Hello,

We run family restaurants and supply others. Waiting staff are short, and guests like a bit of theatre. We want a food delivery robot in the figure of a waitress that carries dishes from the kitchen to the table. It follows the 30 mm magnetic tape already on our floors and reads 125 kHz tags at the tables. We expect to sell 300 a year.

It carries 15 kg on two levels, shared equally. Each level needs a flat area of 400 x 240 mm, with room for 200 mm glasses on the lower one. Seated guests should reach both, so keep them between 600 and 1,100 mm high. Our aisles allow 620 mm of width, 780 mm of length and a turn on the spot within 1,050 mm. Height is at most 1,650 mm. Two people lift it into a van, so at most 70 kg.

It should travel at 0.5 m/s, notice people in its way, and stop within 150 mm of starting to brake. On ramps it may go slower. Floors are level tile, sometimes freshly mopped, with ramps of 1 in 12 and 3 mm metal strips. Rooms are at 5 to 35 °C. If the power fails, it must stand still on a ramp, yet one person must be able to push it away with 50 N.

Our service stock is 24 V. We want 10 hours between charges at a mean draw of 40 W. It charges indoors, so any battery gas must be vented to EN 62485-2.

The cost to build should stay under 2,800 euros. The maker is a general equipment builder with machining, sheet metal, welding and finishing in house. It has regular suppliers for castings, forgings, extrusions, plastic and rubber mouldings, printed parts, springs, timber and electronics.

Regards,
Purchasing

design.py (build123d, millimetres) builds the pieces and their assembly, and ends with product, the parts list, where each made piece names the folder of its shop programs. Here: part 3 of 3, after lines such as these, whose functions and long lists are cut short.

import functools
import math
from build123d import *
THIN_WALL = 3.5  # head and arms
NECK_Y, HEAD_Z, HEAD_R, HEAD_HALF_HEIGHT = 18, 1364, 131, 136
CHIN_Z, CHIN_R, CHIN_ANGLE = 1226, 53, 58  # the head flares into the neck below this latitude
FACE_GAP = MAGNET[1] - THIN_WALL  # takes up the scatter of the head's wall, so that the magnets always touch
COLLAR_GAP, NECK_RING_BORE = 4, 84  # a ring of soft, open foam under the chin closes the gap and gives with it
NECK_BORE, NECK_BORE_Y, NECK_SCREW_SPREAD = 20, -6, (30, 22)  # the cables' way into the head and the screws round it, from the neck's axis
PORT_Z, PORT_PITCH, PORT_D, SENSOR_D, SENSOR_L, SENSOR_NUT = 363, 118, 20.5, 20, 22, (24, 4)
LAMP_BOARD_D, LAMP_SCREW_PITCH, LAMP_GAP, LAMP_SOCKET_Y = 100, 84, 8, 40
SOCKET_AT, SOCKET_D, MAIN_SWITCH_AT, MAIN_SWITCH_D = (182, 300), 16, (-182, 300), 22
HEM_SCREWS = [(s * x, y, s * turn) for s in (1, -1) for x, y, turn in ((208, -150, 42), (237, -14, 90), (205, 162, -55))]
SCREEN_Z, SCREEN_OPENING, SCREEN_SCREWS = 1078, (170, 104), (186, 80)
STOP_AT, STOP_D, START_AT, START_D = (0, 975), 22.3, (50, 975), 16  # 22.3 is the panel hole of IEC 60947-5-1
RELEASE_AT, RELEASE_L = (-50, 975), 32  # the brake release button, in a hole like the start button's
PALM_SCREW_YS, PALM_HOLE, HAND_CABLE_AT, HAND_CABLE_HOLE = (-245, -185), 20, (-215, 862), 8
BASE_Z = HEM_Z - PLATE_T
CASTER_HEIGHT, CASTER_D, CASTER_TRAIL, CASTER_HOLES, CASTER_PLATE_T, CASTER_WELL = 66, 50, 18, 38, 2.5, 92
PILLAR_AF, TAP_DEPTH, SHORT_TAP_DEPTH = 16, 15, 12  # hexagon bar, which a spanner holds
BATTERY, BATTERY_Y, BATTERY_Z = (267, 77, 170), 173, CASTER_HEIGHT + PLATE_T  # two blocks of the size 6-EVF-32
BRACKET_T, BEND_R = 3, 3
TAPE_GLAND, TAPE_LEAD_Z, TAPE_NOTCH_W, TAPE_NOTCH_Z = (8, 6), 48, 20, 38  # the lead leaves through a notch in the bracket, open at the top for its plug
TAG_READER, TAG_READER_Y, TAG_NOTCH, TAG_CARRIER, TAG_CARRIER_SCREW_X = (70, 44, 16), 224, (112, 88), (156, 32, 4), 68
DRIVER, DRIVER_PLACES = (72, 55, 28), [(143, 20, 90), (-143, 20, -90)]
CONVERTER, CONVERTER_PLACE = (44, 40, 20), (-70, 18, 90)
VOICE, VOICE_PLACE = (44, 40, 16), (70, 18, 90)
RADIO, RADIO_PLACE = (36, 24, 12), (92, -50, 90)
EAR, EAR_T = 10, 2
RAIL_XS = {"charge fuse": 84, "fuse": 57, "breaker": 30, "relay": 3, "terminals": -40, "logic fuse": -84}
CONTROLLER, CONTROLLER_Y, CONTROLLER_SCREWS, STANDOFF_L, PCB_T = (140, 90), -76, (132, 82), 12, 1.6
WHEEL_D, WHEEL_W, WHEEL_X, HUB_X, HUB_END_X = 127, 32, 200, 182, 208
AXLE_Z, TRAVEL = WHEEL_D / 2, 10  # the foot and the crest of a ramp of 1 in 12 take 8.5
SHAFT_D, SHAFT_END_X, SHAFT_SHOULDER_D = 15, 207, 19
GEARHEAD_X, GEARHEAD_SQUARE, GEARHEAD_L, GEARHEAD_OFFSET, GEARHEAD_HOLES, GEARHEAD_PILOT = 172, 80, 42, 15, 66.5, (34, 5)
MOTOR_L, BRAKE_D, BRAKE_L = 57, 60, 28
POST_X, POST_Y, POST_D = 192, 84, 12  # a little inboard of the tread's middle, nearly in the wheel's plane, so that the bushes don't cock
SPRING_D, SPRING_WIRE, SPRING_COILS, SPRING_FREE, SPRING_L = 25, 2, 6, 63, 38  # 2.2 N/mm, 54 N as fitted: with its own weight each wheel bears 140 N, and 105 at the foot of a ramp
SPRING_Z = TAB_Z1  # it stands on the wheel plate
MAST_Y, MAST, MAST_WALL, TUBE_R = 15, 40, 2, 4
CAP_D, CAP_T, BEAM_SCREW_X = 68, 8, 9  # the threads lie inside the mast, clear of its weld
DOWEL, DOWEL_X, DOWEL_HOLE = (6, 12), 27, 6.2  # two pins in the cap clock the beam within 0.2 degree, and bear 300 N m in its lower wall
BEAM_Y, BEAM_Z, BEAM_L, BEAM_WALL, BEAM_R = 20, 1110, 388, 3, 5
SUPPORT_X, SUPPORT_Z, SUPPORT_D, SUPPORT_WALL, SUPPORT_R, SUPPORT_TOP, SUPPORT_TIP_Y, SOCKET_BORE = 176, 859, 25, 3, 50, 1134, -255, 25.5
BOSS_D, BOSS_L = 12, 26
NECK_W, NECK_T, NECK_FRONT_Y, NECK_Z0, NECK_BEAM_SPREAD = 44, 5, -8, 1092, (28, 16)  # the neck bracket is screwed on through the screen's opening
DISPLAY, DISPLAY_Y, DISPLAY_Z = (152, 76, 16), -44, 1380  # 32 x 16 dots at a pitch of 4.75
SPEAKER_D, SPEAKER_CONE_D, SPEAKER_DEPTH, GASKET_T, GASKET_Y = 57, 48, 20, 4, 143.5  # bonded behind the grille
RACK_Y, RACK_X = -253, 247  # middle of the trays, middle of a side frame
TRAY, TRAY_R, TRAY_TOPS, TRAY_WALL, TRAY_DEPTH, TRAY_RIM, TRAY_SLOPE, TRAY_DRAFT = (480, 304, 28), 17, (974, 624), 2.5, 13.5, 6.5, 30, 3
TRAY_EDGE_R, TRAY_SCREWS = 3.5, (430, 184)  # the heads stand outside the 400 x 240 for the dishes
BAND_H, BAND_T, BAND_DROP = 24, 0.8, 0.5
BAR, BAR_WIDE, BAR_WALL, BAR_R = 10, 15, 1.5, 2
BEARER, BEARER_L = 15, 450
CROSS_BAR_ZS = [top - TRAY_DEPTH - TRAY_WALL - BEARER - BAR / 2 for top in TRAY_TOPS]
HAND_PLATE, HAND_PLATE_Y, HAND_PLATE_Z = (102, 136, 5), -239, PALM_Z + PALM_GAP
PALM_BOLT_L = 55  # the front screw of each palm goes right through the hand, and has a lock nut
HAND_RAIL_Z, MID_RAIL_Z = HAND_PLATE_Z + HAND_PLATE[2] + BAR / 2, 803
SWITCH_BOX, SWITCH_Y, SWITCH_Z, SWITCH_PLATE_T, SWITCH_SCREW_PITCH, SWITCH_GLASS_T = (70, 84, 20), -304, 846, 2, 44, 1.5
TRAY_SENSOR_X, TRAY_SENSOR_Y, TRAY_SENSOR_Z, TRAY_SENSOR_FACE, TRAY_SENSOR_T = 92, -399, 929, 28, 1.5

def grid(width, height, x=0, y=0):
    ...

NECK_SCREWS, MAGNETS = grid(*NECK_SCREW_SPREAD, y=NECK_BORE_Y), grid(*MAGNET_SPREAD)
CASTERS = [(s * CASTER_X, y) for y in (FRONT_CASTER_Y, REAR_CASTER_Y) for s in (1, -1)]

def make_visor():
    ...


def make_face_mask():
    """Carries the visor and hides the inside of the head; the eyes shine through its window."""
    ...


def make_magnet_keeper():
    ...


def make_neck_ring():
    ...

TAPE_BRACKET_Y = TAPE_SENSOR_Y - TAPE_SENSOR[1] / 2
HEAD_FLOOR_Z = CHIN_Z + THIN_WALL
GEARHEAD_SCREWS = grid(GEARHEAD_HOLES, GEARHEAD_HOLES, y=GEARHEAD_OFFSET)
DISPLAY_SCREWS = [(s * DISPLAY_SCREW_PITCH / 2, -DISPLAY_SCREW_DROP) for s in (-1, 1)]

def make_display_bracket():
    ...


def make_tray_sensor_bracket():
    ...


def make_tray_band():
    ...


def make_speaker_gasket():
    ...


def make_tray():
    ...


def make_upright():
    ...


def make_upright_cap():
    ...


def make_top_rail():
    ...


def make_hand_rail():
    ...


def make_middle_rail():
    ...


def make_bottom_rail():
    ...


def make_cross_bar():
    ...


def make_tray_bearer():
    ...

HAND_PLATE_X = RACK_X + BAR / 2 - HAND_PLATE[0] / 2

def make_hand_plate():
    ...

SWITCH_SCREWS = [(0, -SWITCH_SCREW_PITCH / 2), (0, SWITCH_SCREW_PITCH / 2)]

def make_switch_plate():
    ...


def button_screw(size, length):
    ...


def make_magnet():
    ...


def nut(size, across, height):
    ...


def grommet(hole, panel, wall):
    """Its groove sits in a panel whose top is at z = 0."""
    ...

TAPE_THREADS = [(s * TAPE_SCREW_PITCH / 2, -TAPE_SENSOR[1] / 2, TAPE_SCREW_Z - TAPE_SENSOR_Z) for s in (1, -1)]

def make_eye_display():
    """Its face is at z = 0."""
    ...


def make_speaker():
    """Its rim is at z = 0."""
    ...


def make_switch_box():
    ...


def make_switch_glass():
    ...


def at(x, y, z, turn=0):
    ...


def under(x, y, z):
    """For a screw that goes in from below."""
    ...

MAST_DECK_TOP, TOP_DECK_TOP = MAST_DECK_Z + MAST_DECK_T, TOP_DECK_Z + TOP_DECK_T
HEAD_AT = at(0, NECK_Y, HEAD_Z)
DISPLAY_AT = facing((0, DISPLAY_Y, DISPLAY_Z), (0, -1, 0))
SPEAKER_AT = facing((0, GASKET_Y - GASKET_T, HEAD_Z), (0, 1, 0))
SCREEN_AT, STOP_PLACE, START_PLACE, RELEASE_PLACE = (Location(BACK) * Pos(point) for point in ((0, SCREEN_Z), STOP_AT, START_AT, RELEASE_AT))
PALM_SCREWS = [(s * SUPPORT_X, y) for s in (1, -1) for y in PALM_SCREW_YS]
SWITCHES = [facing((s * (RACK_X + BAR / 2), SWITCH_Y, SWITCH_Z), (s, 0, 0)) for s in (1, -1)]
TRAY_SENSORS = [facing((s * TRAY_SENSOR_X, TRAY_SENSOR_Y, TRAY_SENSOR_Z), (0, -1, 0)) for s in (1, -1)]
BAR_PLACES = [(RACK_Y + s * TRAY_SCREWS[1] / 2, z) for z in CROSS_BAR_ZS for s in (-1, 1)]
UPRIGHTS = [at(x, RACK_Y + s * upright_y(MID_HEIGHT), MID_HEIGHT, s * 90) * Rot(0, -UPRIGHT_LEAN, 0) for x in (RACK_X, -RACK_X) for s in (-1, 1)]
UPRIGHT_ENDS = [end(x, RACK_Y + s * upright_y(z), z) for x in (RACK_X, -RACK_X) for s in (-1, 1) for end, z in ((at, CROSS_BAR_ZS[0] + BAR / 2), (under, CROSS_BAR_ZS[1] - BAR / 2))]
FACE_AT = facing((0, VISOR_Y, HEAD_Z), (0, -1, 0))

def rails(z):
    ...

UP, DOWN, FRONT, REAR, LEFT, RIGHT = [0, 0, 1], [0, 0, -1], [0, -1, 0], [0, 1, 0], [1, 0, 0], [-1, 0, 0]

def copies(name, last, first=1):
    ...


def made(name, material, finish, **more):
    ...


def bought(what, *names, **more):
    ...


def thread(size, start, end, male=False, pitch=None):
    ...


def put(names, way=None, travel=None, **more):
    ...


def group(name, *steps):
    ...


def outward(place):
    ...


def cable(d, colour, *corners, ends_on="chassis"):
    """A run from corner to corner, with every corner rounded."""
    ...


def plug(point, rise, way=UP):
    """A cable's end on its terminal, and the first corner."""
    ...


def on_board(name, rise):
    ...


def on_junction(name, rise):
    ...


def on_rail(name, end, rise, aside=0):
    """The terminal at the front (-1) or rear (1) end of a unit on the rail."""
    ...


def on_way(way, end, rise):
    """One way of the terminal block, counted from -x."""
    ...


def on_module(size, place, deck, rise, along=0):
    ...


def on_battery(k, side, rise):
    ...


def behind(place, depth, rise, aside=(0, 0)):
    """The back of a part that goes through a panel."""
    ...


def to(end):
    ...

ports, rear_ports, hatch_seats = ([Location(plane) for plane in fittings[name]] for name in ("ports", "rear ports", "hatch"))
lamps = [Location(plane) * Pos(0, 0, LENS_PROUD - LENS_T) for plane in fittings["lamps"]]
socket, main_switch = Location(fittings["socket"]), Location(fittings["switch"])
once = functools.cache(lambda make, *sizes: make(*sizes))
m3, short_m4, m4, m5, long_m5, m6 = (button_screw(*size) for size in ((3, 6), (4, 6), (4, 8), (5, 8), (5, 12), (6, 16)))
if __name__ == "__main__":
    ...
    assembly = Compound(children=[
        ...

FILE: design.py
        at(0, NECK_Y, CHIN_Z - COLLAR_GAP) * make_neck_ring(),  # Neck ring-1
        at(0, NECK_Y, HEAD_FLOOR_Z, 90) * make_display_bracket(),  # Display bracket-1
        *[under(x, NECK_Y + y, CHIN_Z - NECK_T) * long_m5 for x, y in NECK_SCREWS],  # Neck screw
        at(0, NECK_Y + NECK_BORE_Y, HEAD_FLOOR_Z + BRACKET_T) * grommet(NECK_BORE, NECK_T + THIN_WALL + BRACKET_T, 2),  # Neck grommet-1
        SPEAKER_AT * make_speaker_gasket(),  # Speaker gasket-1
        SPEAKER_AT * make_speaker(),  # Speaker-1
        DISPLAY_AT * make_eye_display(),  # LED eye display-1
        *[DISPLAY_AT * Pos(x, y, EAR_T - DISPLAY[2]) * m3 for x, y in DISPLAY_SCREWS],  # Display screw
        *[FACE_AT * under(x, y, -THIN_WALL) * once(make_magnet_keeper) for x, y in MAGNETS],  # Magnet keeper
        *[FACE_AT * at(x, y, -THIN_WALL) * once(make_magnet) for x, y in MAGNETS],  # Magnet
        FACE_AT * Pos(0, 0, FACE_GAP) * make_face_mask(),  # Face mask-1
        HEAD_AT * make_visor(),  # Visor-1
        *[place * once(make_upright) for place in UPRIGHTS],  # Upright
        *[place * once(make_upright_cap) for place in UPRIGHT_ENDS],  # Upright cap
        *[place * once(make_top_rail) for place in rails(CROSS_BAR_ZS[0])],  # Top rail
        *[place * once(make_hand_rail) for place in rails(HAND_RAIL_Z)],  # Hand rail
        *[place * once(make_middle_rail) for place in rails(MID_RAIL_Z)],  # Middle rail
        *[place * once(make_bottom_rail) for place in rails(CROSS_BAR_ZS[1])],  # Bottom rail
        *[at(0, y, z) * once(make_cross_bar) for y, z in BAR_PLACES],  # Cross bar
        *[Location((s * HAND_PLATE_X, HAND_PLATE_Y, HAND_PLATE_Z + HAND_PLATE[2] / 2), (0, 90 - s * 90, 0)) * once(make_hand_plate) for s in (1, -1)],  # Hand plate
        *[at(x, y, HAND_PLATE_Z + HAND_PLATE[2]) * button_screw(6, 25) for x, y in PALM_SCREWS[1::2]],  # Palm screw
        *[at(x, y, HAND_PLATE_Z + HAND_PLATE[2]) * button_screw(6, PALM_BOLT_L) for x, y in PALM_SCREWS[::2]],  # Palm bolt
        *[under(x, y, SUPPORT_Z - BOSS_L / 2) * once(nut, 6, 10, 7) for x, y in PALM_SCREWS[::2]],  # Palm nut
        *[place * once(make_switch_plate) for place in SWITCHES],  # Switch plate
        *[place * Pos(0, 0, SWITCH_PLATE_T) * once(make_switch_box) for place in SWITCHES],  # Return switch
        *[place * Pos(0, 0, SWITCH_PLATE_T + SWITCH_BOX[2]) * once(make_switch_glass) for place in SWITCHES],  # Return switch glass
        *[place * under(x, y, 0) * m4 for place in SWITCHES for x, y in SWITCH_SCREWS],  # Switch screw
        *[place * once(make_tray_sensor_bracket) for place in TRAY_SENSORS],  # Tray sensor bracket
        *[at(0, y, z + (BAR + BEARER) / 2) * once(make_tray_bearer) for y, z in BAR_PLACES],  # Tray bearer
        *[at(0, RACK_Y, top) * once(make_tray) for top in TRAY_TOPS],  # Tray
        *[Location((0, RACK_Y, top - BAND_DROP - BAND_H / 2), (-90, 0, 0)) * once(make_tray_band) for top in TRAY_TOPS],  # Tray band
        *[at(x, y, top - TRAY_DEPTH) * once(button_screw, 4, 35) for top in TRAY_TOPS for x, y in grid(*TRAY_SCREWS, y=RACK_Y)],  # Tray screw
        *[under(x, y, z - BAR / 2) * once(nut, 4, 7, 5) for z in CROSS_BAR_ZS for x, y in grid(*TRAY_SCREWS, y=RACK_Y)],  # Tray nut
    ])

    ALUMINIUM, ALUMINIUM_SHEET, STEEL, STAINLESS = "aluminium 6061-T6", "aluminium 5052-H32", "mild steel S235", "stainless steel 304"

    GEAR_MOTOR = "brushless gear motor 24 V 60 W 3000 rpm with Hall encoder and spring-applied brake 0.08 N m, spur gearbox 30:1"
    DRIVE_WHEEL = "drive wheel 127 x 32, siped non-marking rubber on aluminium, bore 15 with keyway"
    pieces = {}
    for name in ("Skirt", "Torso", "Left upper arm", "Right upper arm", "Left forearm", "Right forearm", "Head"):
        pieces |= made(name, "PVC", "white paint")
    for name in ("Base plate", "Caster deck", "Mast deck", "Short pillar", "Tall pillar", "Drive plate"):
        pieces |= made(name, ALUMINIUM, "aluminium")
    for name in ("Top deck", "Front foot", "Battery clip", "Tape sensor bracket", "Splash guard"):
        pieces |= made(name, ALUMINIUM_SHEET, "aluminium")
    for name in ("Mast", "Mast foot", "Mast cap", "Shoulder beam", "Arm support", "Palm boss", "Neck bracket", "Display bracket"):
        pieces |= made(name, STEEL, "dark grey paint")
    for name in ("Upright", "Upright cap", "Top rail", "Hand rail", "Middle rail", "Bottom rail", "Cross bar", "Hand plate", "Switch plate", "Tray sensor bracket", "Tray band"):
        pieces |= made(name, STAINLESS, "stainless steel")
    for entry in (
        made("Hatch", "ABS", "white paint"),
        made("Battery deck", STEEL, "zinc steel"),
        made("Magnet keeper", STEEL, "zinc steel"),
        made("Beam sleeve", "free-cutting steel 11SMnPb30", "blackened steel"),
        made("Shoulder sleeve", "free-cutting steel 11SMnPb30", "blackened steel"),
        made("Tag carrier", "acetal (POM)", "black plastic"),
        made("Speaker gasket", "foam", "black foam"),
        made("Neck ring", "foam", "white foam"),
        made("Elbow spigot", "PVC", "grey plastic"),
        made("Visor", "acrylic", "#4a1020 clear"),
        made("Face mask", "acrylic", "#1c0a10 plastic"),
        made("Collar", "ABS", "#b01820 paint"),
        made("Lamp lens", "acrylic", "#1c28d8 plastic"),
        made("Tray", "ABS", "black plastic"),
        made("Tray bearer", "aluminium 6063-T6", "aluminium"),
        made("Palm spacer", "stainless steel 303", "stainless steel"),
        made("Nut plate", STEEL, "zinc steel"),
        made("Wheel plate", STEEL, "zinc steel"),
        made("Post", "hardened shaft steel", "steel"),
        made("Retainer", "acetal (POM)", "white plastic"),
        made("Spring", "spring steel", "steel"),
        made("Bump ring", "rubber NBR", "black rubber"),
        made("Controller board", "FR4", "green board"),
        made("Loom junction", "FR4", "green board"),
        made("Lamp board", "FR4", "white board"),
        bought("ISO7380 M3x6", "Board screw", "Display screw"),
        bought("ISO7380 M3x12", "Junction screw"),
        bought("ISO7380 M3x16", "Lamp screw"),
        bought("ISO7380 M4x8", "Tape sensor screw", "Hatch screw", "Screen screw", "Switch screw"),
        bought("ISO7380 M4x6", "Module screw", "Rail screw", "Driver screw"),
        bought("ISO7380 M4x12", "Tag reader screw"),
        bought("ISO7380 M4x35", "Tray screw", material=STAINLESS, finish="stainless steel"),
        bought("ISO7380 M5x8", "Bracket screw", "Caster screw, thread lock", "Clip screw", "Carrier screw"),
        bought("ISO7380 M5x10", "Neck bracket screw"),
        bought("ISO7380 M5x12", "Neck screw", "Drive plate screw"),
        bought("ISO7380 M6x16", "Base screw", "Wheel screw, thread lock", "Post screw, thread lock", "Guard screw", "Mast deck screw", "Pillar screw", "Top deck screw", "Hem screw", "Waist screw"),
        bought("ISO7380 M6x25", "Palm screw", material=STAINLESS, finish="stainless steel"),
        bought("ISO7380 M6x25", "Front foot screw"),
        bought(f"ISO7380 M6x{PALM_BOLT_L}", "Palm bolt", material=STAINLESS, finish="stainless steel"),
        bought("ISO10642 M6x16", "Low deck screw"),
        bought("ISO4762 M5x12", "Motor screw, thread lock"),
        bought("ISO4762 M8x30", "Foot screw"),
        bought("ISO4762 M8x50", "Shoulder screw, thread lock", "Beam screw, thread lock"),
        bought("ISO2338 6x12", "Beam dowel"),
        bought("ISO7089 M6", "Preload washer"),
        bought("ISO7089 M8", "Foot washer", "Beam washer"),
        bought("ISO7040 M8", "Foot nut"),
        bought("ISO7040 M6", "Palm nut", material=STAINLESS, finish="stainless steel"),
        bought("ISO10511 M4", "Tray nut", "Tag reader nut", material=STAINLESS, finish="stainless steel"),
        bought("MAGNET 10x4", "Magnet"),
        bought("INSERT M4x4", "Insert"),
        bought("STANDOFF M3x12", "Standoff"),
        bought("weld nut DIN 929 M8", "Weld nut", material=STEEL, finish="steel", grams=5, threads=[thread(8, (0, 0, 0), (0, 0, 6.5))]),
        bought("large washer DIN 440 M6", "End washer", "Waist washer", material=STEEL, finish="zinc steel", grams=5),
        bought("parallel key DIN 6885 A 5 x 5 x 18", "Key", material="steel C45", finish="steel", grams=3),
        bought("slit polymer clip bush 12 x 14 for 3 mm sheet", "Upper bush", "Lower bush", material="acetal (POM)", finish="dark grey plastic", grams=1),
        bought("nylon spacer 6 x 3.2 x 8", "Lamp spacer", "Junction spacer", material="PA6", finish="white plastic", grams=0.3),
        bought("rubber grommet for an 80 hole", "Grommet", material="rubber", finish="black rubber", grams=6),
        bought("deep rubber grommet for a 20 hole", "Neck grommet", material="rubber", finish="black rubber", grams=2),
        bought("silicone blanking plug 16", "Shoulder plug", material="silicone", finish="white rubber", grams=2),
        bought(GEAR_MOTOR, "Gear motor", finish="dark grey paint", grams=2200, threads=[thread(5, (x, y, 0), (x, y, -10)) for x, y in GEARHEAD_SCREWS]),
        bought(GEAR_MOTOR, "Gear motor shaft", material="steel C45", finish="steel", grams=120, threads=[thread(6, (0, 0, SHAFT_END_X - GEARHEAD_X), (0, 0, SHAFT_END_X - GEARHEAD_X - TAP_DEPTH))]),
        bought(DRIVE_WHEEL, "Wheel hub", material=ALUMINIUM, finish="aluminium", grams=350),
        bought(DRIVE_WHEEL, "Tyre", material="rubber NBR", finish="dark grey rubber", grams=140),
        bought("swivel castor 50, ball bearing, polyurethane, 300 N", "Caster plate", "Caster fork", material=STEEL, finish="zinc steel", grams=65),
        bought("swivel castor 50, ball bearing, polyurethane, 300 N", "Caster wheel", material="TPU", finish="dark grey rubber", grams=45),
        bought("sealed lead-acid battery 12 V 32 Ah", "Battery", finish="black plastic", grams=9700),
        bought("webbing strap 25 x 800 with a cam buckle", "Battery strap", material="fabric", finish="black fabric", grams=50),
        bought("rubber cover for a battery terminal", "Terminal cover", material="rubber", finish="black rubber", grams=4),
        bought("brushless motor driver 24 V 10 A, braking", "Motor driver", finish="black paint", grams=180),
        bought("DC-DC converter 24 V to 5 V 5 A", "Converter", finish="aluminium", grams=70),
        bought("voice module with amplifier 24 V 3 W, RS-485", "Voice module", finish="black plastic", grams=45),
        bought("radio module 433 MHz 5 V with antenna", "Radio module", finish="blue plastic", grams=20),
        bought("magnetic tape sensor, 8 points, 24 V, RS-485", "Tape sensor", finish="black plastic", grams=110, threads=[thread(4, (x, y, z), (x, y + 7, z)) for x, y, z in TAPE_THREADS]),
        bought("RFID tag reader 125 kHz, 24 V, RS-485", "Tag reader", finish="black plastic", grams=70),
        bought("ultrasonic sensor M20 x 1, 5 V, RS-485", "Ultrasonic sensor", finish="black plastic", grams=14, threads=[thread(SENSOR_D, (0, 0, 0), (0, 0, -14), True, 1)]),
        bought("panel nut M20 x 1", "Sensor nut", finish="white plastic", grams=2, threads=[thread(SENSOR_D, (0, 0, 0), (0, 0, SENSOR_NUT[1]), pitch=1)]),
        bought("top-hat rail 35 x 7.5 x 210", "Mounting rail", material=STEEL, finish="zinc steel", grams=72),
        bought("fuse 20 A in a rail holder", "Fuse", material="PA6", finish="white plastic", grams=60),
        bought("fuse 5 A in a rail terminal", "Branch fuse", material="PA6", finish="grey plastic", grams=16),
        bought("circuit breaker DC 16 A", "Breaker", material="PA6", finish="white plastic", grams=110),
        bought("sealed relay 30 A, coil 24 V 1.2 W, in a rail socket", "Drive relay", material="PA6", finish="black plastic", grams=90),
        bought("terminal block 9 x 4 mm2, 32 A, with plug-in bridges", "Terminal block", material="PA6", finish="grey plastic", grams=80),
        bought("charging socket GX16, 3 pins, 7 A", "Charge socket", finish="chrome", grams=18, threads=[thread(SOCKET_D, (0, 0, 0), (0, 0, -12), True, 1)]),
        bought("rotary main switch 22, 24 V 20 A", "Main switch", finish="black plastic", grams=45, threads=[thread(MAIN_SWITCH_D, (0, 0, 0), (0, 0, -14), True, 1)]),
        bought("emergency stop button 22, latching, normally closed, 24 V 3 A", "Stop button", finish="yellow plastic", grams=35, threads=[thread(22, (0, 0, 0), (0, 0, -14), True, 1)]),
        bought("emergency stop button 22, latching, normally closed, 24 V 3 A", "Stop mushroom", finish="red plastic", grams=12),
        bought("lit push button 16, 24 V 2 A", "Start button", finish="chrome", grams=14, threads=[thread(START_D, (0, 0, 0), (0, 0, -12), True, 1)]),
        bought("push button 16, momentary, two poles normally open, 24 V 2 A", "Brake release button", finish="black plastic", grams=16, threads=[thread(START_D, (0, 0, 0), (0, 0, -12), True, 1)]),
        bought("panel nut M16 x 1", "Socket nut", "Start nut", "Release nut", finish="chrome", grams=3, threads=[thread(16, (0, 0, 0), (0, 0, 3), pitch=1)]),
        bought("panel nut M22 x 1", "Switch nut", "Stop nut", finish="black plastic", grams=2, threads=[thread(22, (0, 0, 0), (0, 0, 4), pitch=1)]),
        bought("touch screen 7 inch, 5 V 3 W, RS-485", "Touch screen", finish="black plastic", grams=380),
        bought("red LED matrix display 32 x 16, 5 V 4 W, RS-485", "LED eye display", finish="#ff2838 plastic", grams=130),
        bought("speaker 57, 8 ohm 3 W", "Speaker", finish="black paint", grams=45),
        bought("touchless switch in a surface box, 5 V, blue light", "Return switch", finish="white plastic", grams=70, threads=[thread(4, (x, y, 0), (x, y, 8)) for x, y in SWITCH_SCREWS]),
        bought("touchless switch in a surface box, 5 V, blue light", "Return switch glass", material="glass", finish="#141c80 plastic", grams=20),
    ):
        pieces |= entry

    bodies, joints, stops, springs, drives, joins, drive_units = {"chassis": ["Base plate-1"]}, [], [], [], [], [], []
    for k, (side, s) in enumerate((("left", 1), ("right", -1)), 1):
        two, four = (lambda name: copies(name, 2 * k, 2 * k - 1)), (lambda name: copies(name, 4 * k, 4 * k - 3))
        plate, motor, output = (f"{name}-{k}" for name in ("Wheel plate", "Gear motor", "Gear motor shaft"))
        carrier, wheel, out, inward = f"{side} carrier", f"{side} wheel", [s, 0, 0], [-s, 0, 0]
        bodies[carrier] = [plate, motor, *two("Upper bush"), *two("Lower bush"), *four("Motor screw, thread lock")]
        bodies[wheel] = [output, *(f"{name}-{k}" for name in ("Key", "Wheel hub", "Tyre", "End washer", "Wheel screw, thread lock"))]
        joints += [
            {"name": f"{side} suspension", "type": "slide", "on": "chassis", "moves": carrier, "at": [s * POST_X, 0, AXLE_Z], "axis": UP, "range": [-TRAVEL, TRAVEL]},
            {"name": wheel, "type": "hinge", "on": carrier, "moves": wheel, "at": [s * WHEEL_X, 0, AXLE_Z], "axis": LEFT},
        ]
        stops += [
            {"joint": f"{side} suspension", "at": -TRAVEL, "between": [two("Lower bush")[0], two("Bump ring")[0]]},
            {"joint": f"{side} suspension", "at": TRAVEL, "between": [plate, two("Retainer")[0]]},
        ]
        springs += [{"copy": spring, "from": [carrier, [s * POST_X, s * y, SPRING_Z]], "to": ["chassis", [s * POST_X, s * y, SPRING_Z + SPRING_L]]} for spring, y in zip(two("Spring"), (-POST_Y, POST_Y))]
        # 60 W at 3000 rpm is 0.19 N m; through 30:1 at 73% it gives 4 N m at 100 rpm, or 0.66 m/s
        drives.append({"joint": wheel, "by": [motor, output], "rated": 4, "peak": 8, "speed": 600, "brake": True})
        joins += [[bush, plate, "snap"] for bush in two("Upper bush") + two("Lower bush")] + [[ring, f"Drive plate-{k}", "glue"] for ring in two("Bump ring")]
        drive_units += [
            group(
                f"{side} drive unit",
                put(plate),
                put(two("Upper bush") + two("Lower bush"), DOWN, 20),
                put([motor, output], inward, 45),
                put(four("Motor screw, thread lock"), out, 45),
                put(f"Key-{k}", UP, 70),
                put([f"Wheel hub-{k}", f"Tyre-{k}"], out, 40),
                put(f"End washer-{k}", out, 20),
                put(f"Wheel screw, thread lock-{k}", out, 25),
                put(two("Post"), UP, 110),
                group(f"{side} drive plate", put(f"Drive plate-{k}"), put(two("Bump ring"), UP, 10)),
                put(f"@{side} drive plate", DOWN, 35),
                put(two("Post screw, thread lock"), DOWN, 35),
                put(two("Spring"), UP, 50),
                put(two("Retainer"), UP, 45),
                put(two("Preload washer"), UP, 15),
                put(f"Splash guard-{k}", UP, 20),
                put(two("Guard screw"), UP, 20),
            ),
            put(f"@{side} drive unit", DOWN, 175),
            put(four("Drive plate screw"), DOWN, 30),
        ]
    caster_wheels = []
    for k, (x, y) in enumerate(CASTERS, 1):
        name = f"{'front' if y < 0 else 'rear'} {'left' if x > 0 else 'right'} caster"
        bodies[f"{name} fork"], bodies[f"{name} wheel"] = [f"Caster fork-{k}"], [f"Caster wheel-{k}"]
        joints += [
            {"name": f"{name} swivel", "type": "hinge", "on": "chassis", "moves": f"{name} fork", "at": [x, y, 56], "axis": UP},
            {"name": f"{name} wheel", "type": "hinge", "on": f"{name} fork", "moves": f"{name} wheel", "at": [x, y + CASTER_TRAIL, CASTER_D / 2], "axis": LEFT},
        ]
        caster_wheels.append([f"{name} wheel", f"Caster wheel-{k}"])
    on_the_rail = ["Fuse-1", "Breaker-1", "Drive relay-1", "Terminal block-1", *copies("Branch fuse", 2)]
    caster = lambda k: [f"Caster {part}-{k}" for part in ("plate", "fork", "wheel")]

    # MIG welds in the frame, TIG welds in the rack. The arm shells are solvent-welded in place, on shims round the frame; collar, nut plates, keepers, magnets and tray bands are bonded with a methacrylate;
    # the visor is cemented to its mask, the lenses and the trays' screws are bedded in food-grade silicone, and bump rings, neck ring and gasket are self-adhesive.
    joins += [["Mast-1", "Mast foot-1", "weld"], ["Mast-1", "Mast cap-1", "weld"], *([piece, "Shoulder beam-1", "weld"] for piece in copies("Weld nut", 2))]
    joins += [[piece, "Mast cap-1", "press"] for piece in copies("Beam dowel", 2)]
    joins += [["Collar-1", "Torso-1", "glue"], ["Neck ring-1", "Head-1", "glue"], *([f"Upright cap-{k}", f"Upright-{(k + 1) // 2}", "weld"] for k in range(1, 9))]
    joins += [[f"Palm boss-{k}", f"Arm support-{(k + 1) // 2}", "weld"] for k in range(1, 5)]
    for k in (1, 2):
        joins += [[f"{piece}-{k}", upright, "weld"] for piece in ("Top rail", "Hand rail", "Middle rail", "Bottom rail") for upright in copies("Upright", 2 * k, 2 * k - 1)]
        joins += [[f"Hand plate-{k}", f"Hand rail-{k}", "weld"], [f"Switch plate-{k}", f"Hand rail-{k}", "weld"], [f"Switch plate-{k}", f"Middle rail-{k}", "weld"], [f"Tray sensor bracket-{k}", "Cross bar-1", "weld"]]
        joins += [[f"Cross bar-{n}", f"Upright-{2 * k + n - 2}", "weld"] for n in (1, 2)] + [[f"Cross bar-{n}", f"Bottom rail-{k}", "weld"] for n in (3, 4)]
        joins += [[f"Tray band-{k}", f"Tray-{k}", "glue"], [f"Lamp lens-{k}", "Skirt-1", "glue"], *([f"Battery strap-{k}", held, "tie"] for held in ("Battery deck-1", "Battery-1", "Battery-2"))]
    for k, side in enumerate(("Left", "Right"), 1):
        joins += [[f"{side} upper arm-1", "Torso-1", "glue"], [f"{side} forearm-1", f"{side} upper arm-1", "glue"], [f"Shoulder plug-{k}", f"{side} upper arm-1", "press"]]
        joins += [[f"Elbow spigot-{k}", f"{side} {sleeve}-1", "glue"] for sleeve in ("upper arm", "forearm")]
    joins += [[piece, "Skirt-1", "glue"] for piece in copies("Nut plate", 9)] + [["Speaker gasket-1", "Head-1", "glue"], ["Speaker-1", "Speaker gasket-1", "glue"], ["Visor-1", "Face mask-1", "glue"], ["Grommet-1", "Top deck-1", "press"], ["Neck grommet-1", "Neck bracket-1", "press"]]
    for k in range(1, 5):
        joins += [[f"Magnet keeper-{k}", "Head-1", "glue"], [f"Magnet-{k}", "Face mask-1", "glue"], [f"Magnet-{k}", f"Magnet keeper-{k}", "magnet"], [f"Terminal cover-{k}", f"Battery-{(k + 1) // 2}", "press"]]
    joins += [[piece, "Skirt-1", "press"] for piece in copies("Insert", 4)] + [[piece, "Torso-1", "press"] for piece in copies("Insert", 8, 5)]  # knurled, and melted in with a hot tip
    joins += [[piece, "Top deck-1", "press"] for piece in copies("Standoff", 6)] + [[piece, "Mounting rail-1", "snap"] for piece in on_the_rail]

    # Service by the hatch: the batteries slide out once their straps are undone; fuses, breaker, relay, drivers and plugs lie open on the top deck.
    # From below, with the robot laid on its back: each drive unit, the casters, the tape sensors and the tag reader. Behind the screen: the junction and the neck's screws.
    order = [
        put("Base plate-1"),
        *(step for k, way in ((1, REAR), (2, FRONT)) for step in (
            group(f"tape sensor {k}", put(f"Tape sensor bracket-{k}"), put(f"Tape sensor-{k}", [0, -way[1], 0], 20), put(copies("Tape sensor screw", 2 * k, 2 * k - 1), way, 40)),
            put(f"@tape sensor {k}", DOWN, 50),
        )),
        put(copies("Bracket screw", 4), DOWN, 20),
        group("tag reader", put("Tag carrier-1"), put("Tag reader-1", UP, 20), put(copies("Tag reader screw", 2), UP, 30), put(copies("Tag reader nut", 2), DOWN, 20)),
        put("@tag reader", DOWN, 30),
        put(copies("Carrier screw", 2), DOWN, 20),
        put(copies("Short pillar", 8) + copies("Tall pillar", 4), UP, 50),
        put(copies("Base screw", 8), DOWN, 20),
        put(copies("Front foot", 2), DOWN, 20),
        put(copies("Front foot screw", 4), DOWN, 35),
        group("front casters", put("Caster deck-1"), put(caster(1), DOWN, 20), put(caster(2), DOWN, 20), put(copies("Caster screw, thread lock", 8), DOWN, 75)),
        put("@front casters", UP, 190),
        group("rear casters", put("Battery deck-1"), put(copies("Battery clip", 3), UP, 20), put(copies("Clip screw", 6), UP, 40), put(caster(3), DOWN, 20), put(caster(4), DOWN, 20), put(copies("Caster screw, thread lock", 16, 9), DOWN, 75)),
        put("@rear casters", UP, 190),
        put(copies("Low deck screw", 8), UP, 130),
        group(
            "mast deck",
            put("Mast deck-1"),
            put(copies("Tall pillar", 8, 5), UP, 40),
            put(copies("Pillar screw", 4), DOWN, 20),
            group("mast", put("Mast foot-1"), put("Mast-1", UP, 20), put("Mast cap-1", UP, 20), put(copies("Beam dowel", 2), UP, 20)),
            put("@mast", UP, 160),
            put(copies("Foot screw", 4), UP, 180),
            put(copies("Foot washer", 4), DOWN, 20),
            put(copies("Foot nut", 4), DOWN, 20),
        ),
        put("@mast deck", UP, 90),
        put(copies("Mast deck screw", 4), UP, 180),
        group(
            "top deck",
            put("Top deck-1"),
            put(copies("Standoff", 6), DOWN, 20),
            put("Grommet-1", UP, 20),
            put(["Controller board-1", "Converter-1", "Voice module-1", "Radio module-1", "Mounting rail-1", *copies("Motor driver", 2)], UP, 20),
            put(copies("Board screw", 6) + copies("Module screw", 6) + copies("Rail screw", 2) + copies("Driver screw", 4), UP, 40),
            put(on_the_rail, UP, 30),
        ),
        put("@top deck", UP, 760),
        put(copies("Top deck screw", 4), UP, 90),
        group(
            "skirt",
            put("Skirt-1"),
            *(put(f"Nut plate-{k}", path=[[0, 0, 8], [-x / 2, -y / 2, 0], [0, 0, -40]]) for k, (x, y, _) in enumerate(HEM_SCREWS, 1)),
            put(copies("Nut plate", 9, 7), DOWN, 870),
            *(put(f"Insert-{k}", outward(place), 60) for k, place in enumerate(hatch_seats, 1)),
            *(step for k, place in enumerate(ports, 1) for step in (
                put(f"Ultrasonic sensor-{k}", outward(place), 80),
                put(f"Sensor nut-{k}", path=[list(outward(place) * -90), [0, 0, -340]]),
            )),
            *(step for k, place in enumerate(lamps, 1) for step in (
                group(f"lamp {k}", put(f"Lamp lens-{k}"), *(put(names, -outward(place), 20) for names in (copies("Lamp spacer", 2 * k, 2 * k - 1), f"Lamp board-{k}", copies("Lamp screw", 2 * k, 2 * k - 1)))),
                put(f"@lamp {k}", outward(place), 70),
            )),
            *(step for piece, fixing, place in (("Charge socket-1", "Socket nut-1", socket), ("Main switch-1", "Switch nut-1", main_switch)) for step in (
                put(piece, outward(place), 120),
                put(fixing, path=[list(outward(place) * -110), [0, 0, -300]]),
            )),
        ),
        put("@skirt", UP, 1080),
        put(copies("Hem screw", 6), DOWN, 20),
        *drive_units,
        put("Battery-1", REAR, 230),
        put("Battery-2", REAR, 150),
        put(copies("Terminal cover", 4), UP, 20),
        put(copies("Battery strap", 2), in_place="threaded"),
        group(
            "torso",
            put("Torso-1"),
            put(copies("Insert", 8, 5), REAR, 20),
            put(["Start button-1", "Brake release button-1"], REAR, 40),
            put(["Start nut-1", "Release nut-1"], path=[[0, -32, 0], [0, 0, SCREEN_Z - START_AT[1]], [0, 60, 0]]),
        ),
        put("@torso", UP, 220),
        put(copies("Waist washer", 3), path=[[0, 0, 160], [0, 130, 0]]),
        put(copies("Waist screw", 3), UP, 350),
        put(["Stop button-1", "Stop mushroom-1"], REAR, 50),
        put("Stop nut-1", path=[[0, -42, 0], [0, 0, SCREEN_Z - STOP_AT[1]], [0, 70, 0]]),
        group("shoulder beam", put("Shoulder beam-1"), put(copies("Weld nut", 2), FRONT, 20)),
        put("@shoulder beam", path=[[0, 0, DOWEL[1] - CAP_T + 0.5], [480, 0, 0]]),
        put(copies("Beam sleeve", 2), UP, 130),
        put(copies("Beam washer", 2), UP, 100),
        put(copies("Beam screw, thread lock", 2), UP, 140),
        put(copies("Junction spacer", 4), REAR, 90),
        put("Loom junction-1", REAR, 90),
        put(copies("Junction screw", 4), REAR, 90),
        *(step for k, (side, s) in enumerate((("Left", 1), ("Right", -1)), 1) for step in (
            put(f"{side} upper arm-1", [s, 0, 0], 150),
            group(f"arm support {k}", put(f"Arm support-{k}"), put(copies("Palm boss", 2 * k, 2 * k - 1), UP, 40)),
            put(f"@arm support {k}", path=[[0, 0, -46], [0, -5, -150], [4 * s, 0, -50], [0, -25, -30], [150 * s, -20, -40]]),
            put(f"Shoulder sleeve-{k}", REAR, 100),
            put(f"Shoulder screw, thread lock-{k}", REAR, 100),
            put(f"Shoulder plug-{k}", REAR, 30),
            put(f"Elbow spigot-{k}", path=[[0, -7, -7], [0, -300, 0]]),
            put(f"{side} forearm-1", path=[[0, -2.3, -2.3], [0, -8, 2.3], [0, -50, 0], [0, -10, -1], [0, -240, 0]]),
        )),
        put(copies("Palm spacer", 4), UP, 20),
        put("Collar-1", UP, 60),
        group(
            "head",
            put("Head-1"),
            put("Speaker gasket-1", FRONT, 210),
            put("Speaker-1", FRONT, 210),
            *(put(f"Magnet keeper-{k}", path=[[0, 3, 0], [-x / 2, 0, -z / 2], [0, -20, 0]]) for k, (x, z) in enumerate(MAGNETS, 1)),
            put("Display bracket-1", path=[[0, 0, 46], [0, -110, 0]]),
            put("Neck ring-1", DOWN, 20),
            put("Neck bracket-1", DOWN, 20),
            put(copies("Neck screw", 4), DOWN, 150),
            put("Neck grommet-1", DOWN, 30),
        ),
        put("@head", UP, 150),
        put(copies("Neck bracket screw", 4), REAR, 90),
        put("LED eye display-1", FRONT, 40),
        put(copies("Display screw", 2), FRONT, 40),
        group("face", put("Face mask-1"), put(copies("Magnet", 4), REAR, 10), put("Visor-1", FRONT, 20)),
        put("@face", FRONT, 30),
        group(
            "rack",
            *(step for k, way in ((1, LEFT), (2, RIGHT)) for step in (
                group(
                    f"side frame {k}",
                    put(f"Upright-{2 * k - 1}"),
                    put([f"{piece}-{k}" for piece in ("Top rail", "Hand rail", "Middle rail", "Bottom rail")], way, 20),
                    put(f"Upright-{2 * k}", REAR, 20),
                    put([f"Upright cap-{4 * k - n}" for n in (3, 1)], UP, 10),
                    put([f"Upright cap-{4 * k - n}" for n in (2, 0)], DOWN, 10),
                    put(f"Hand plate-{k}", [-way[0], 0, 0], 30),
                    put(f"Switch plate-{k}", way, 20),
                ),
                put(f"@side frame {k}", way, 120),
                *([put(copies("Cross bar", 4), RIGHT, 120)] if k == 1 else []),
            )),
            put(copies("Tray sensor bracket", 2), FRONT, 60),
            put(copies("Ultrasonic sensor", 5, 4), FRONT, 30),
            put(copies("Sensor nut", 5, 4), path=[[0, 24, 0], [0, 0, -40], [0, -60, 0]]),
            *(step for k, way in ((1, LEFT), (2, RIGHT)) for step in (
                put([f"Return switch-{k}", f"Return switch glass-{k}"], way, 20),
                put(copies("Switch screw", 2 * k, 2 * k - 1), path=[[-20 * way[0], 0, 0], [0, -120, 0]]),
            )),
            put(copies("Tray bearer", 4, 3), FRONT, 260),
            group("lower tray", put("Tray-2"), put("Tray band-2", UP, 40)),
            put("@lower tray", path=[[0, 0, 20], [0, -330, 0]]),
            put(copies("Tray screw", 8, 5), path=[[0, 0, 50], [0, -280, 0]]),
            put(copies("Tray nut", 8, 5), DOWN, 20),
        ),
        put("@rack", FRONT, 350),
        put(copies("Palm screw", 2) + copies("Palm bolt", 2), UP, 90),
        put(copies("Palm nut", 2), DOWN, 30),
        put(copies("Tray bearer", 2), UP, 20),
        group("upper tray", put("Tray-1"), put("Tray band-1", UP, 40)),
        put("@upper tray", path=[[0, 0, 20], [0, -320, 0]]),
        put(copies("Tray screw", 4), UP, 60),
        put(copies("Tray nut", 4), path=[[0, 0, -15], [0, -280, 0]]),
        put("Touch screen-1", REAR, 40),
        put(copies("Screen screw", 4), REAR, 30),
        group(
            "hatch",
            put("Hatch-1"),
            *(step for k, place in enumerate(rear_ports, 6) for step in (put(f"Ultrasonic sensor-{k}", outward(place), 80), put(f"Sensor nut-{k}", -outward(place), 120))),
        ),
        put("@hatch", REAR, 130),
        *(put(f"Hatch screw-{k}", outward(place), 60) for k, place in enumerate(hatch_seats, 1)),
    ]

    # Rails: 24 V from two 12 V 32 Ah blocks in series, 15 A at most, through the 20 A fuse, the 16 A breaker and the main switch to the terminal block (2.5 mm2).
    #   24 V drive, 7 A rated and 13 A at peak: terminal block, drive relay, both drivers.
    #   24 V logic, 2 A, behind its own 5 A fuse: to the converter and the controller, which feeds tape sensors, tag reader, voice module, lamps, the relay's coil and both brakes.
    #   5 V, 1 A, made on the controller: ultrasonic sensors, radio, return switches; 3.3 V from it for the processor.
    #   5 V, 5 A: converter, up the mast to the junction, for screen and eye display.
    # Terminal block: way 1 is 24 V logic; 2, 3, 5 and 6 are 0 V, bridged; 4 is the charger's third pin; 7 and 8 are switched 24 V, bridged; 9 is spare.
    #   The cores of the socket's lead go to 3 and 4, the converter's to 1 and 2, and the controller's to 1, 3 and 4.
    # Motors: each from its driver by one cable (3 x 1.5 mm2 and the Hall encoder); speed, direction, enable and pulses run between driver and controller.
    # Brakes: 150 mA each to release, by a two-core lead from the controller.
    # Brake release button: while it is held, its two poles put both brakes straight across the battery, from behind the charging fuse, and the robot is pushed with 30 N.
    #   It works with the main switch off, the stop button pressed or the processor dead; a diode keeps it from the relay's coil, so the drives stay cut.
    #   The brakes lift from 18 V and the controller parks the robot at 21; with a dead battery the charger feeds the button.
    # One RS-485 bus joins the controller to the tape, tag and ultrasonic sensors, the voice module, the screen and the eyes; it reaches each tray sensor through a return switch's box.
    # Plugs that fit the same socket have the same pins; on a bus plug 24 V and 5 V have a pin each, and a lead is wired only to its own.
    # Stop button: normally closed, it feeds the relay's coil and both brakes by way of the loom; the controller closes these circuits only after the start button.
    # The drivers brake with 3 N m a wheel at most, on any slope. Tags slow the robot to 0.2 m/s on ramps, and it backs at 0.2 m/s, so that the spring brakes alone stop it in 91 mm there.
    # Tags mark the strips too: after a stop at one, the robot backs off 200 mm and takes a run at 0.3 m/s.
    # Each tag lies 600 mm ahead of its ramp or strip, since the reader runs 396 mm behind the front casters.
    # Charging, 3 A: from the socket through its own 5 A fuse and the 20 A fuse, so the main switch may be off; the third pin tells the controller to hold the relay open.
    # Air comes in through the base plate, and charging gas leaves by the hatch's vents; what rises past them leaves at the collar and the crown.
    # Each lead ends in a plug or a screw terminal and is tied to pillars and mast; plugs and ties aren't drawn
    driver = lambda k, along, rise: on_module(DRIVER, DRIVER_PLACES[k], TOP_DECK_TOP, rise, along * (1, -1)[k])
    motor_top = lambda s, along, diameter: plug((s * (GEARHEAD_X - GEARHEAD_L - along), 0, AXLE_Z + GEARHEAD_OFFSET + diameter / 2), 40)
    neck = lambda x, z: (x, NECK_Y + NECK_BORE_Y, z)
    gland_y = TAPE_BRACKET_Y - TAPE_GLAND[1]
    cables = [
        cable(4, "red", *on_battery(1, 1, 40), (57, 152, 330), (57, 152, 422), *to(on_rail("fuse", 1, 30))),
        cable(4, "red", *on_battery(0, 1, 22), (95, BATTERY_Y - 20, 270), (70, BATTERY_Y, 270), (95, BATTERY_Y + 20, 270), *to(on_battery(1, -1, 22))),
        cable(4, "black", *on_battery(0, -1, 50), (-58, 142, 300), (-58, 142, 408), *to(on_way(2, 1, 30))),
        cable(4, "red", *on_rail("fuse", -1, 36), *to(on_rail("breaker", -1, 30))),
        cable(4, "red", *on_rail("breaker", 1, 30), (30, 150, 427), (30, 150, 350), (0, 132, 322), (-90, 132, 322), *to(behind(main_switch, 38, 30, (0, 5)))),
        cable(4, "red", *behind(main_switch, 38, 20, (0, -5)), (-90, 154, 285), (-22, 154, 300), (-22, 142, 408), *to(on_way(8, 1, 30))),
        cable(4, "black", *behind(socket, 16, 30, (3, 0)), (110, 162, 330), (-52, 165, 330), (-52, 150, 415), *to(on_way(3, 1, 37))),
        cable(3, "red", *behind(socket, 16, 42, (-3, 0)), (RAIL_XS["charge fuse"], 135, 320), (RAIL_XS["charge fuse"], 135, 402), *to(on_rail("charge fuse", 1, 23))),
        cable(3, "red", *on_rail("charge fuse", -1, 38), *to(on_rail("fuse", -1, 24, 5))),
        cable(3, "red", *on_way(7, -1, 56), *to(on_rail("logic fuse", -1, 56))),
        cable(3, "red", *on_rail("logic fuse", 1, 20), *to(on_way(1, 1, 20))),
        cable(4, "red", *on_way(8, -1, 42), *to(on_rail("relay", -1, 31, 8))),
        cable(4, "red", *on_rail("relay", 1, 62, 9), (100, 90, 452), *to(driver(0, 18, 60))),
        cable(4, "red", *on_rail("relay", 1, 62, -9), (-25, 95, 452), (-100, 90, 452), *to(driver(1, 18, 60))),
        cable(4, "black", *on_way(6, 1, 92), (100, 80, 470), *to(driver(0, 9, 75))),
        cable(4, "black", *on_way(5, 1, 84), (-100, 80, 462), *to(driver(1, 9, 75))),
        cable(4, "black", *on_way(2, -1, 25), *to(on_module(CONVERTER, CONVERTER_PLACE, TOP_DECK_TOP, 41, 9))),
        cable(4, "black", *on_way(4, -1, 35), *to(on_board("supply", 57))),
        cable(4, "grey", *on_rail("relay", -1, 42, -10), (-36, 45, 431), *to(on_board("relay", 75))),
        cable(3, "grey", *on_board("voice", 30), *to(on_module(VOICE, VOICE_PLACE, TOP_DECK_TOP, 28, -9))),
        cable(3, "grey", *on_board("radio", 22), *to(on_module(RADIO, RADIO_PLACE, TOP_DECK_TOP, 24))),
        cable(4, "grey", *on_board("front tape", 20), (-19, -143, 376), (-19, -143, 130), (0, -100, 112), (0, -86, 80), (0, -86, TAPE_LEAD_Z), (0, -gland_y, TAPE_LEAD_Z)),
        cable(4, "grey", *on_board("rear tape", 20), (15, -143, 376), (15, -143, 130), (8, -60, 100), (8, -20, TAPE_LEAD_Z), (8, 60, TAPE_LEAD_Z), (0, 100, TAPE_LEAD_Z), (0, gland_y, TAPE_LEAD_Z)),
        cable(4, "grey", *on_board("tag", 20), (-2, -143, 376), (-2, -143, 150), (-8, -50, 110), (-8, 0, 54), (-8, 70, 54), (-54, 105, 54), (-54, 170, 54), *to(on_module(TAG_READER, (0, TAG_READER_Y, 0), BASE_Z, 17, -15))),
        *(run for k, (side, s) in enumerate((("left", 1), ("right", -1))) for run in (
            cable(4, "grey", *on_board(f"{side} driver", 45), (s * 120, -70, 405), *to(driver(k, -18, 35))),
            cable(7, "black", *driver(k, -6, 30), (s * 192, 14, 398), (s * 192, 14, 300), (s * 145, 0, 235), (s * 145, 0, 158), *to(motor_top(s, 35, GEARHEAD_SQUARE - 2)), ends_on=f"{side} carrier"),
            cable(4, "grey", *on_board(f"{side} brake", 20), (s * 53, -143, 376), (s * 40, -143, 160), (s * 40, -50, 150), *to(motor_top(s, MOTOR_L + BRAKE_L / 2, BRAKE_D)), ends_on=f"{side} carrier"),
            cable(4, "grey", *on_board(f"{side} lamp", 58), (s * 110, -90, 418), (s * 180, -85, 385), (s * 190, -40, 270), *to(behind(lamps[k], LAMP_GAP + PCB_T, 25, (0, LAMP_SOCKET_Y)))),
            *(cable(3, "grey", *behind(row[1], SENSOR_L, 15, (s * aside, 0)), *to(behind(row[1 + s], SENSOR_L, 15))) for row, aside in ((ports, 6), (rear_ports, -6))),
            cable(4, "grey", *on_junction(f"{side} arm", 16), (s * 70, 58, 1085), (s * 100, 46, BEAM_Z), (s * 156, 46, BEAM_Z), (s * 158, 44, 1040), (s * 190, 36, 960), (s * 194, 26, 880), (s * 194, -4, 850), (s * 194, -80, 856), (s * 194, *HAND_CABLE_AT), (s * 232, *HAND_CABLE_AT), (s * 228, SWITCH_Y + 3, SWITCH_Z), (s * (RACK_X + 7), SWITCH_Y + 3, SWITCH_Z)),
            cable(3, "black", (s * (RACK_X + 7), SWITCH_Y - 3, SWITCH_Z), (s * 232, SWITCH_Y - 3, SWITCH_Z), (s * 232, -328, 862), (s * 232, -328, 925), (s * TRAY_SENSOR_X, -328, TRAY_SENSOR_Z), behind(TRAY_SENSORS[k], SENSOR_L, 0)[0]),
        )),
        cable(3, "grey", *on_board("apron", 36), (20, -135, 392), *to(behind(ports[1], SENSOR_L, 25))),
        cable(3, "grey", *on_board("hatch", 112), (-36, 10, 474), (-36, 150, 474), (-15, 165, 440), *to(behind(rear_ports[1], SENSOR_L, 35))),
        cable(7, "black", *on_board("loom", 90), (0, -12, 520), (0, -12, 930), (30, -8, 955), (36, 40, 975), (24, 69, 992), *to(on_junction("loom", 24.4))),
        cable(5, "red", *on_module(CONVERTER, CONVERTER_PLACE, TOP_DECK_TOP, 90, -9), (-26, MAST_Y, 520), (-26, MAST_Y, 920), (-30, 40, 965), (-33, 64, 1005), *to(on_junction("power", 19))),
        cable(3, "grey", *on_module(VOICE, VOICE_PLACE, TOP_DECK_TOP, 90, 9), (25, MAST_Y, 520), (25, MAST_Y, 920), (22, 44, 950), (-16, 48, 965), (-18, 60, 1010), *to(on_junction("voice", 15))),
        cable(4, "grey", *behind(STOP_PLACE, 42, 15), (6, 43, 1000), (34, 60, 1012), *to(on_junction("stop", 17))),
        cable(3, "grey", *behind(START_PLACE, 26, 20), (-60, 58, 1040), *to(on_junction("start", 14))),
        cable(3, "red", *on_rail("charge fuse", 1, 90, 2), (26, 24, 560), (26, 24, 905), (46, 40, 945), *to(behind(RELEASE_PLACE, RELEASE_L, 16, (0, -3)))),
        cable(4, "grey", *on_board("release", 100), (26, 6, 560), (26, 6, 905), (56, 20, 950), *to(behind(RELEASE_PLACE, RELEASE_L, 30, (0, 3)))),
        cable(4, "grey", *on_junction("screen", 16), (76, 58, 1036), (76, 46, 950), (76, 10, 950), *to(behind(SCREEN_AT, 22, 64, (-63, -22)))),  # hangs in a loose loop, so that the screen is plugged in outside the torso
        cable(5, "grey", *on_junction("eyes", 24), (30, 62, 1100), (30, 50, 1150), (28, 20, 1165), neck(4, 1190), neck(4, 1255), (20, 30, 1300), (68, 20, DISPLAY_Z), (68, DISPLAY_Y + DISPLAY[2], DISPLAY_Z)),
        cable(3, "grey", *on_junction("speaker", 14), (-28, 58, 1100), (-28, 50, 1150), (-26, 20, 1165), neck(-4, 1190), neck(-4, 1255), (-6, 48, 1320), *to(behind(SPEAKER_AT, SPEAKER_DEPTH, 40, (6, 0)))),
    ]

    product = {
        "name": "Tape-guided restaurant delivery robot (waitress)",
        "yearly": 300,
        "pieces": pieces,
        "bodies": bodies,
        "joins": joins,
        # The suspension's lower half is for dips: on a level floor the wheel stays at 0
        "joints": joints,
        "stops": stops,
        "springs": springs,
        "drives": drives,
        "rolls": {"along": FRONT, "wheels": [["left wheel", "Tyre-1"], ["right wheel", "Tyre-2"], *caster_wheels]},
        # 15 kg in all, half of it on each tray
        "tools": [{"on": f"Tray-{k}", "at": [0, RACK_Y, top - TRAY_DEPTH], "payload_kg": 7.5} for k, top in enumerate(TRAY_TOPS, 1)],
        "carries": [{"on": [tray], "newtons": 75} for tray in copies("Tray", 2)],
        "cables": cables,
        "order": order,
        "show": [
            {"light": True, "seconds": 0.4},
            {"move": {"roll": 900}, "seconds": 2.3},
            {"light": True, "seconds": 0.6},
            {"move": {"roll": 840, **{joint["name"]: 180 for joint in joints if joint["name"].endswith("swivel")}}, "seconds": 0.7},
            {"move": {"roll": 0}, "seconds": 2.2},
        ],
        "spec": {"grams": 58000, "size": [550, 690, 1500], "volts": 24, "watts": 40, "run_hours": 10},
    }
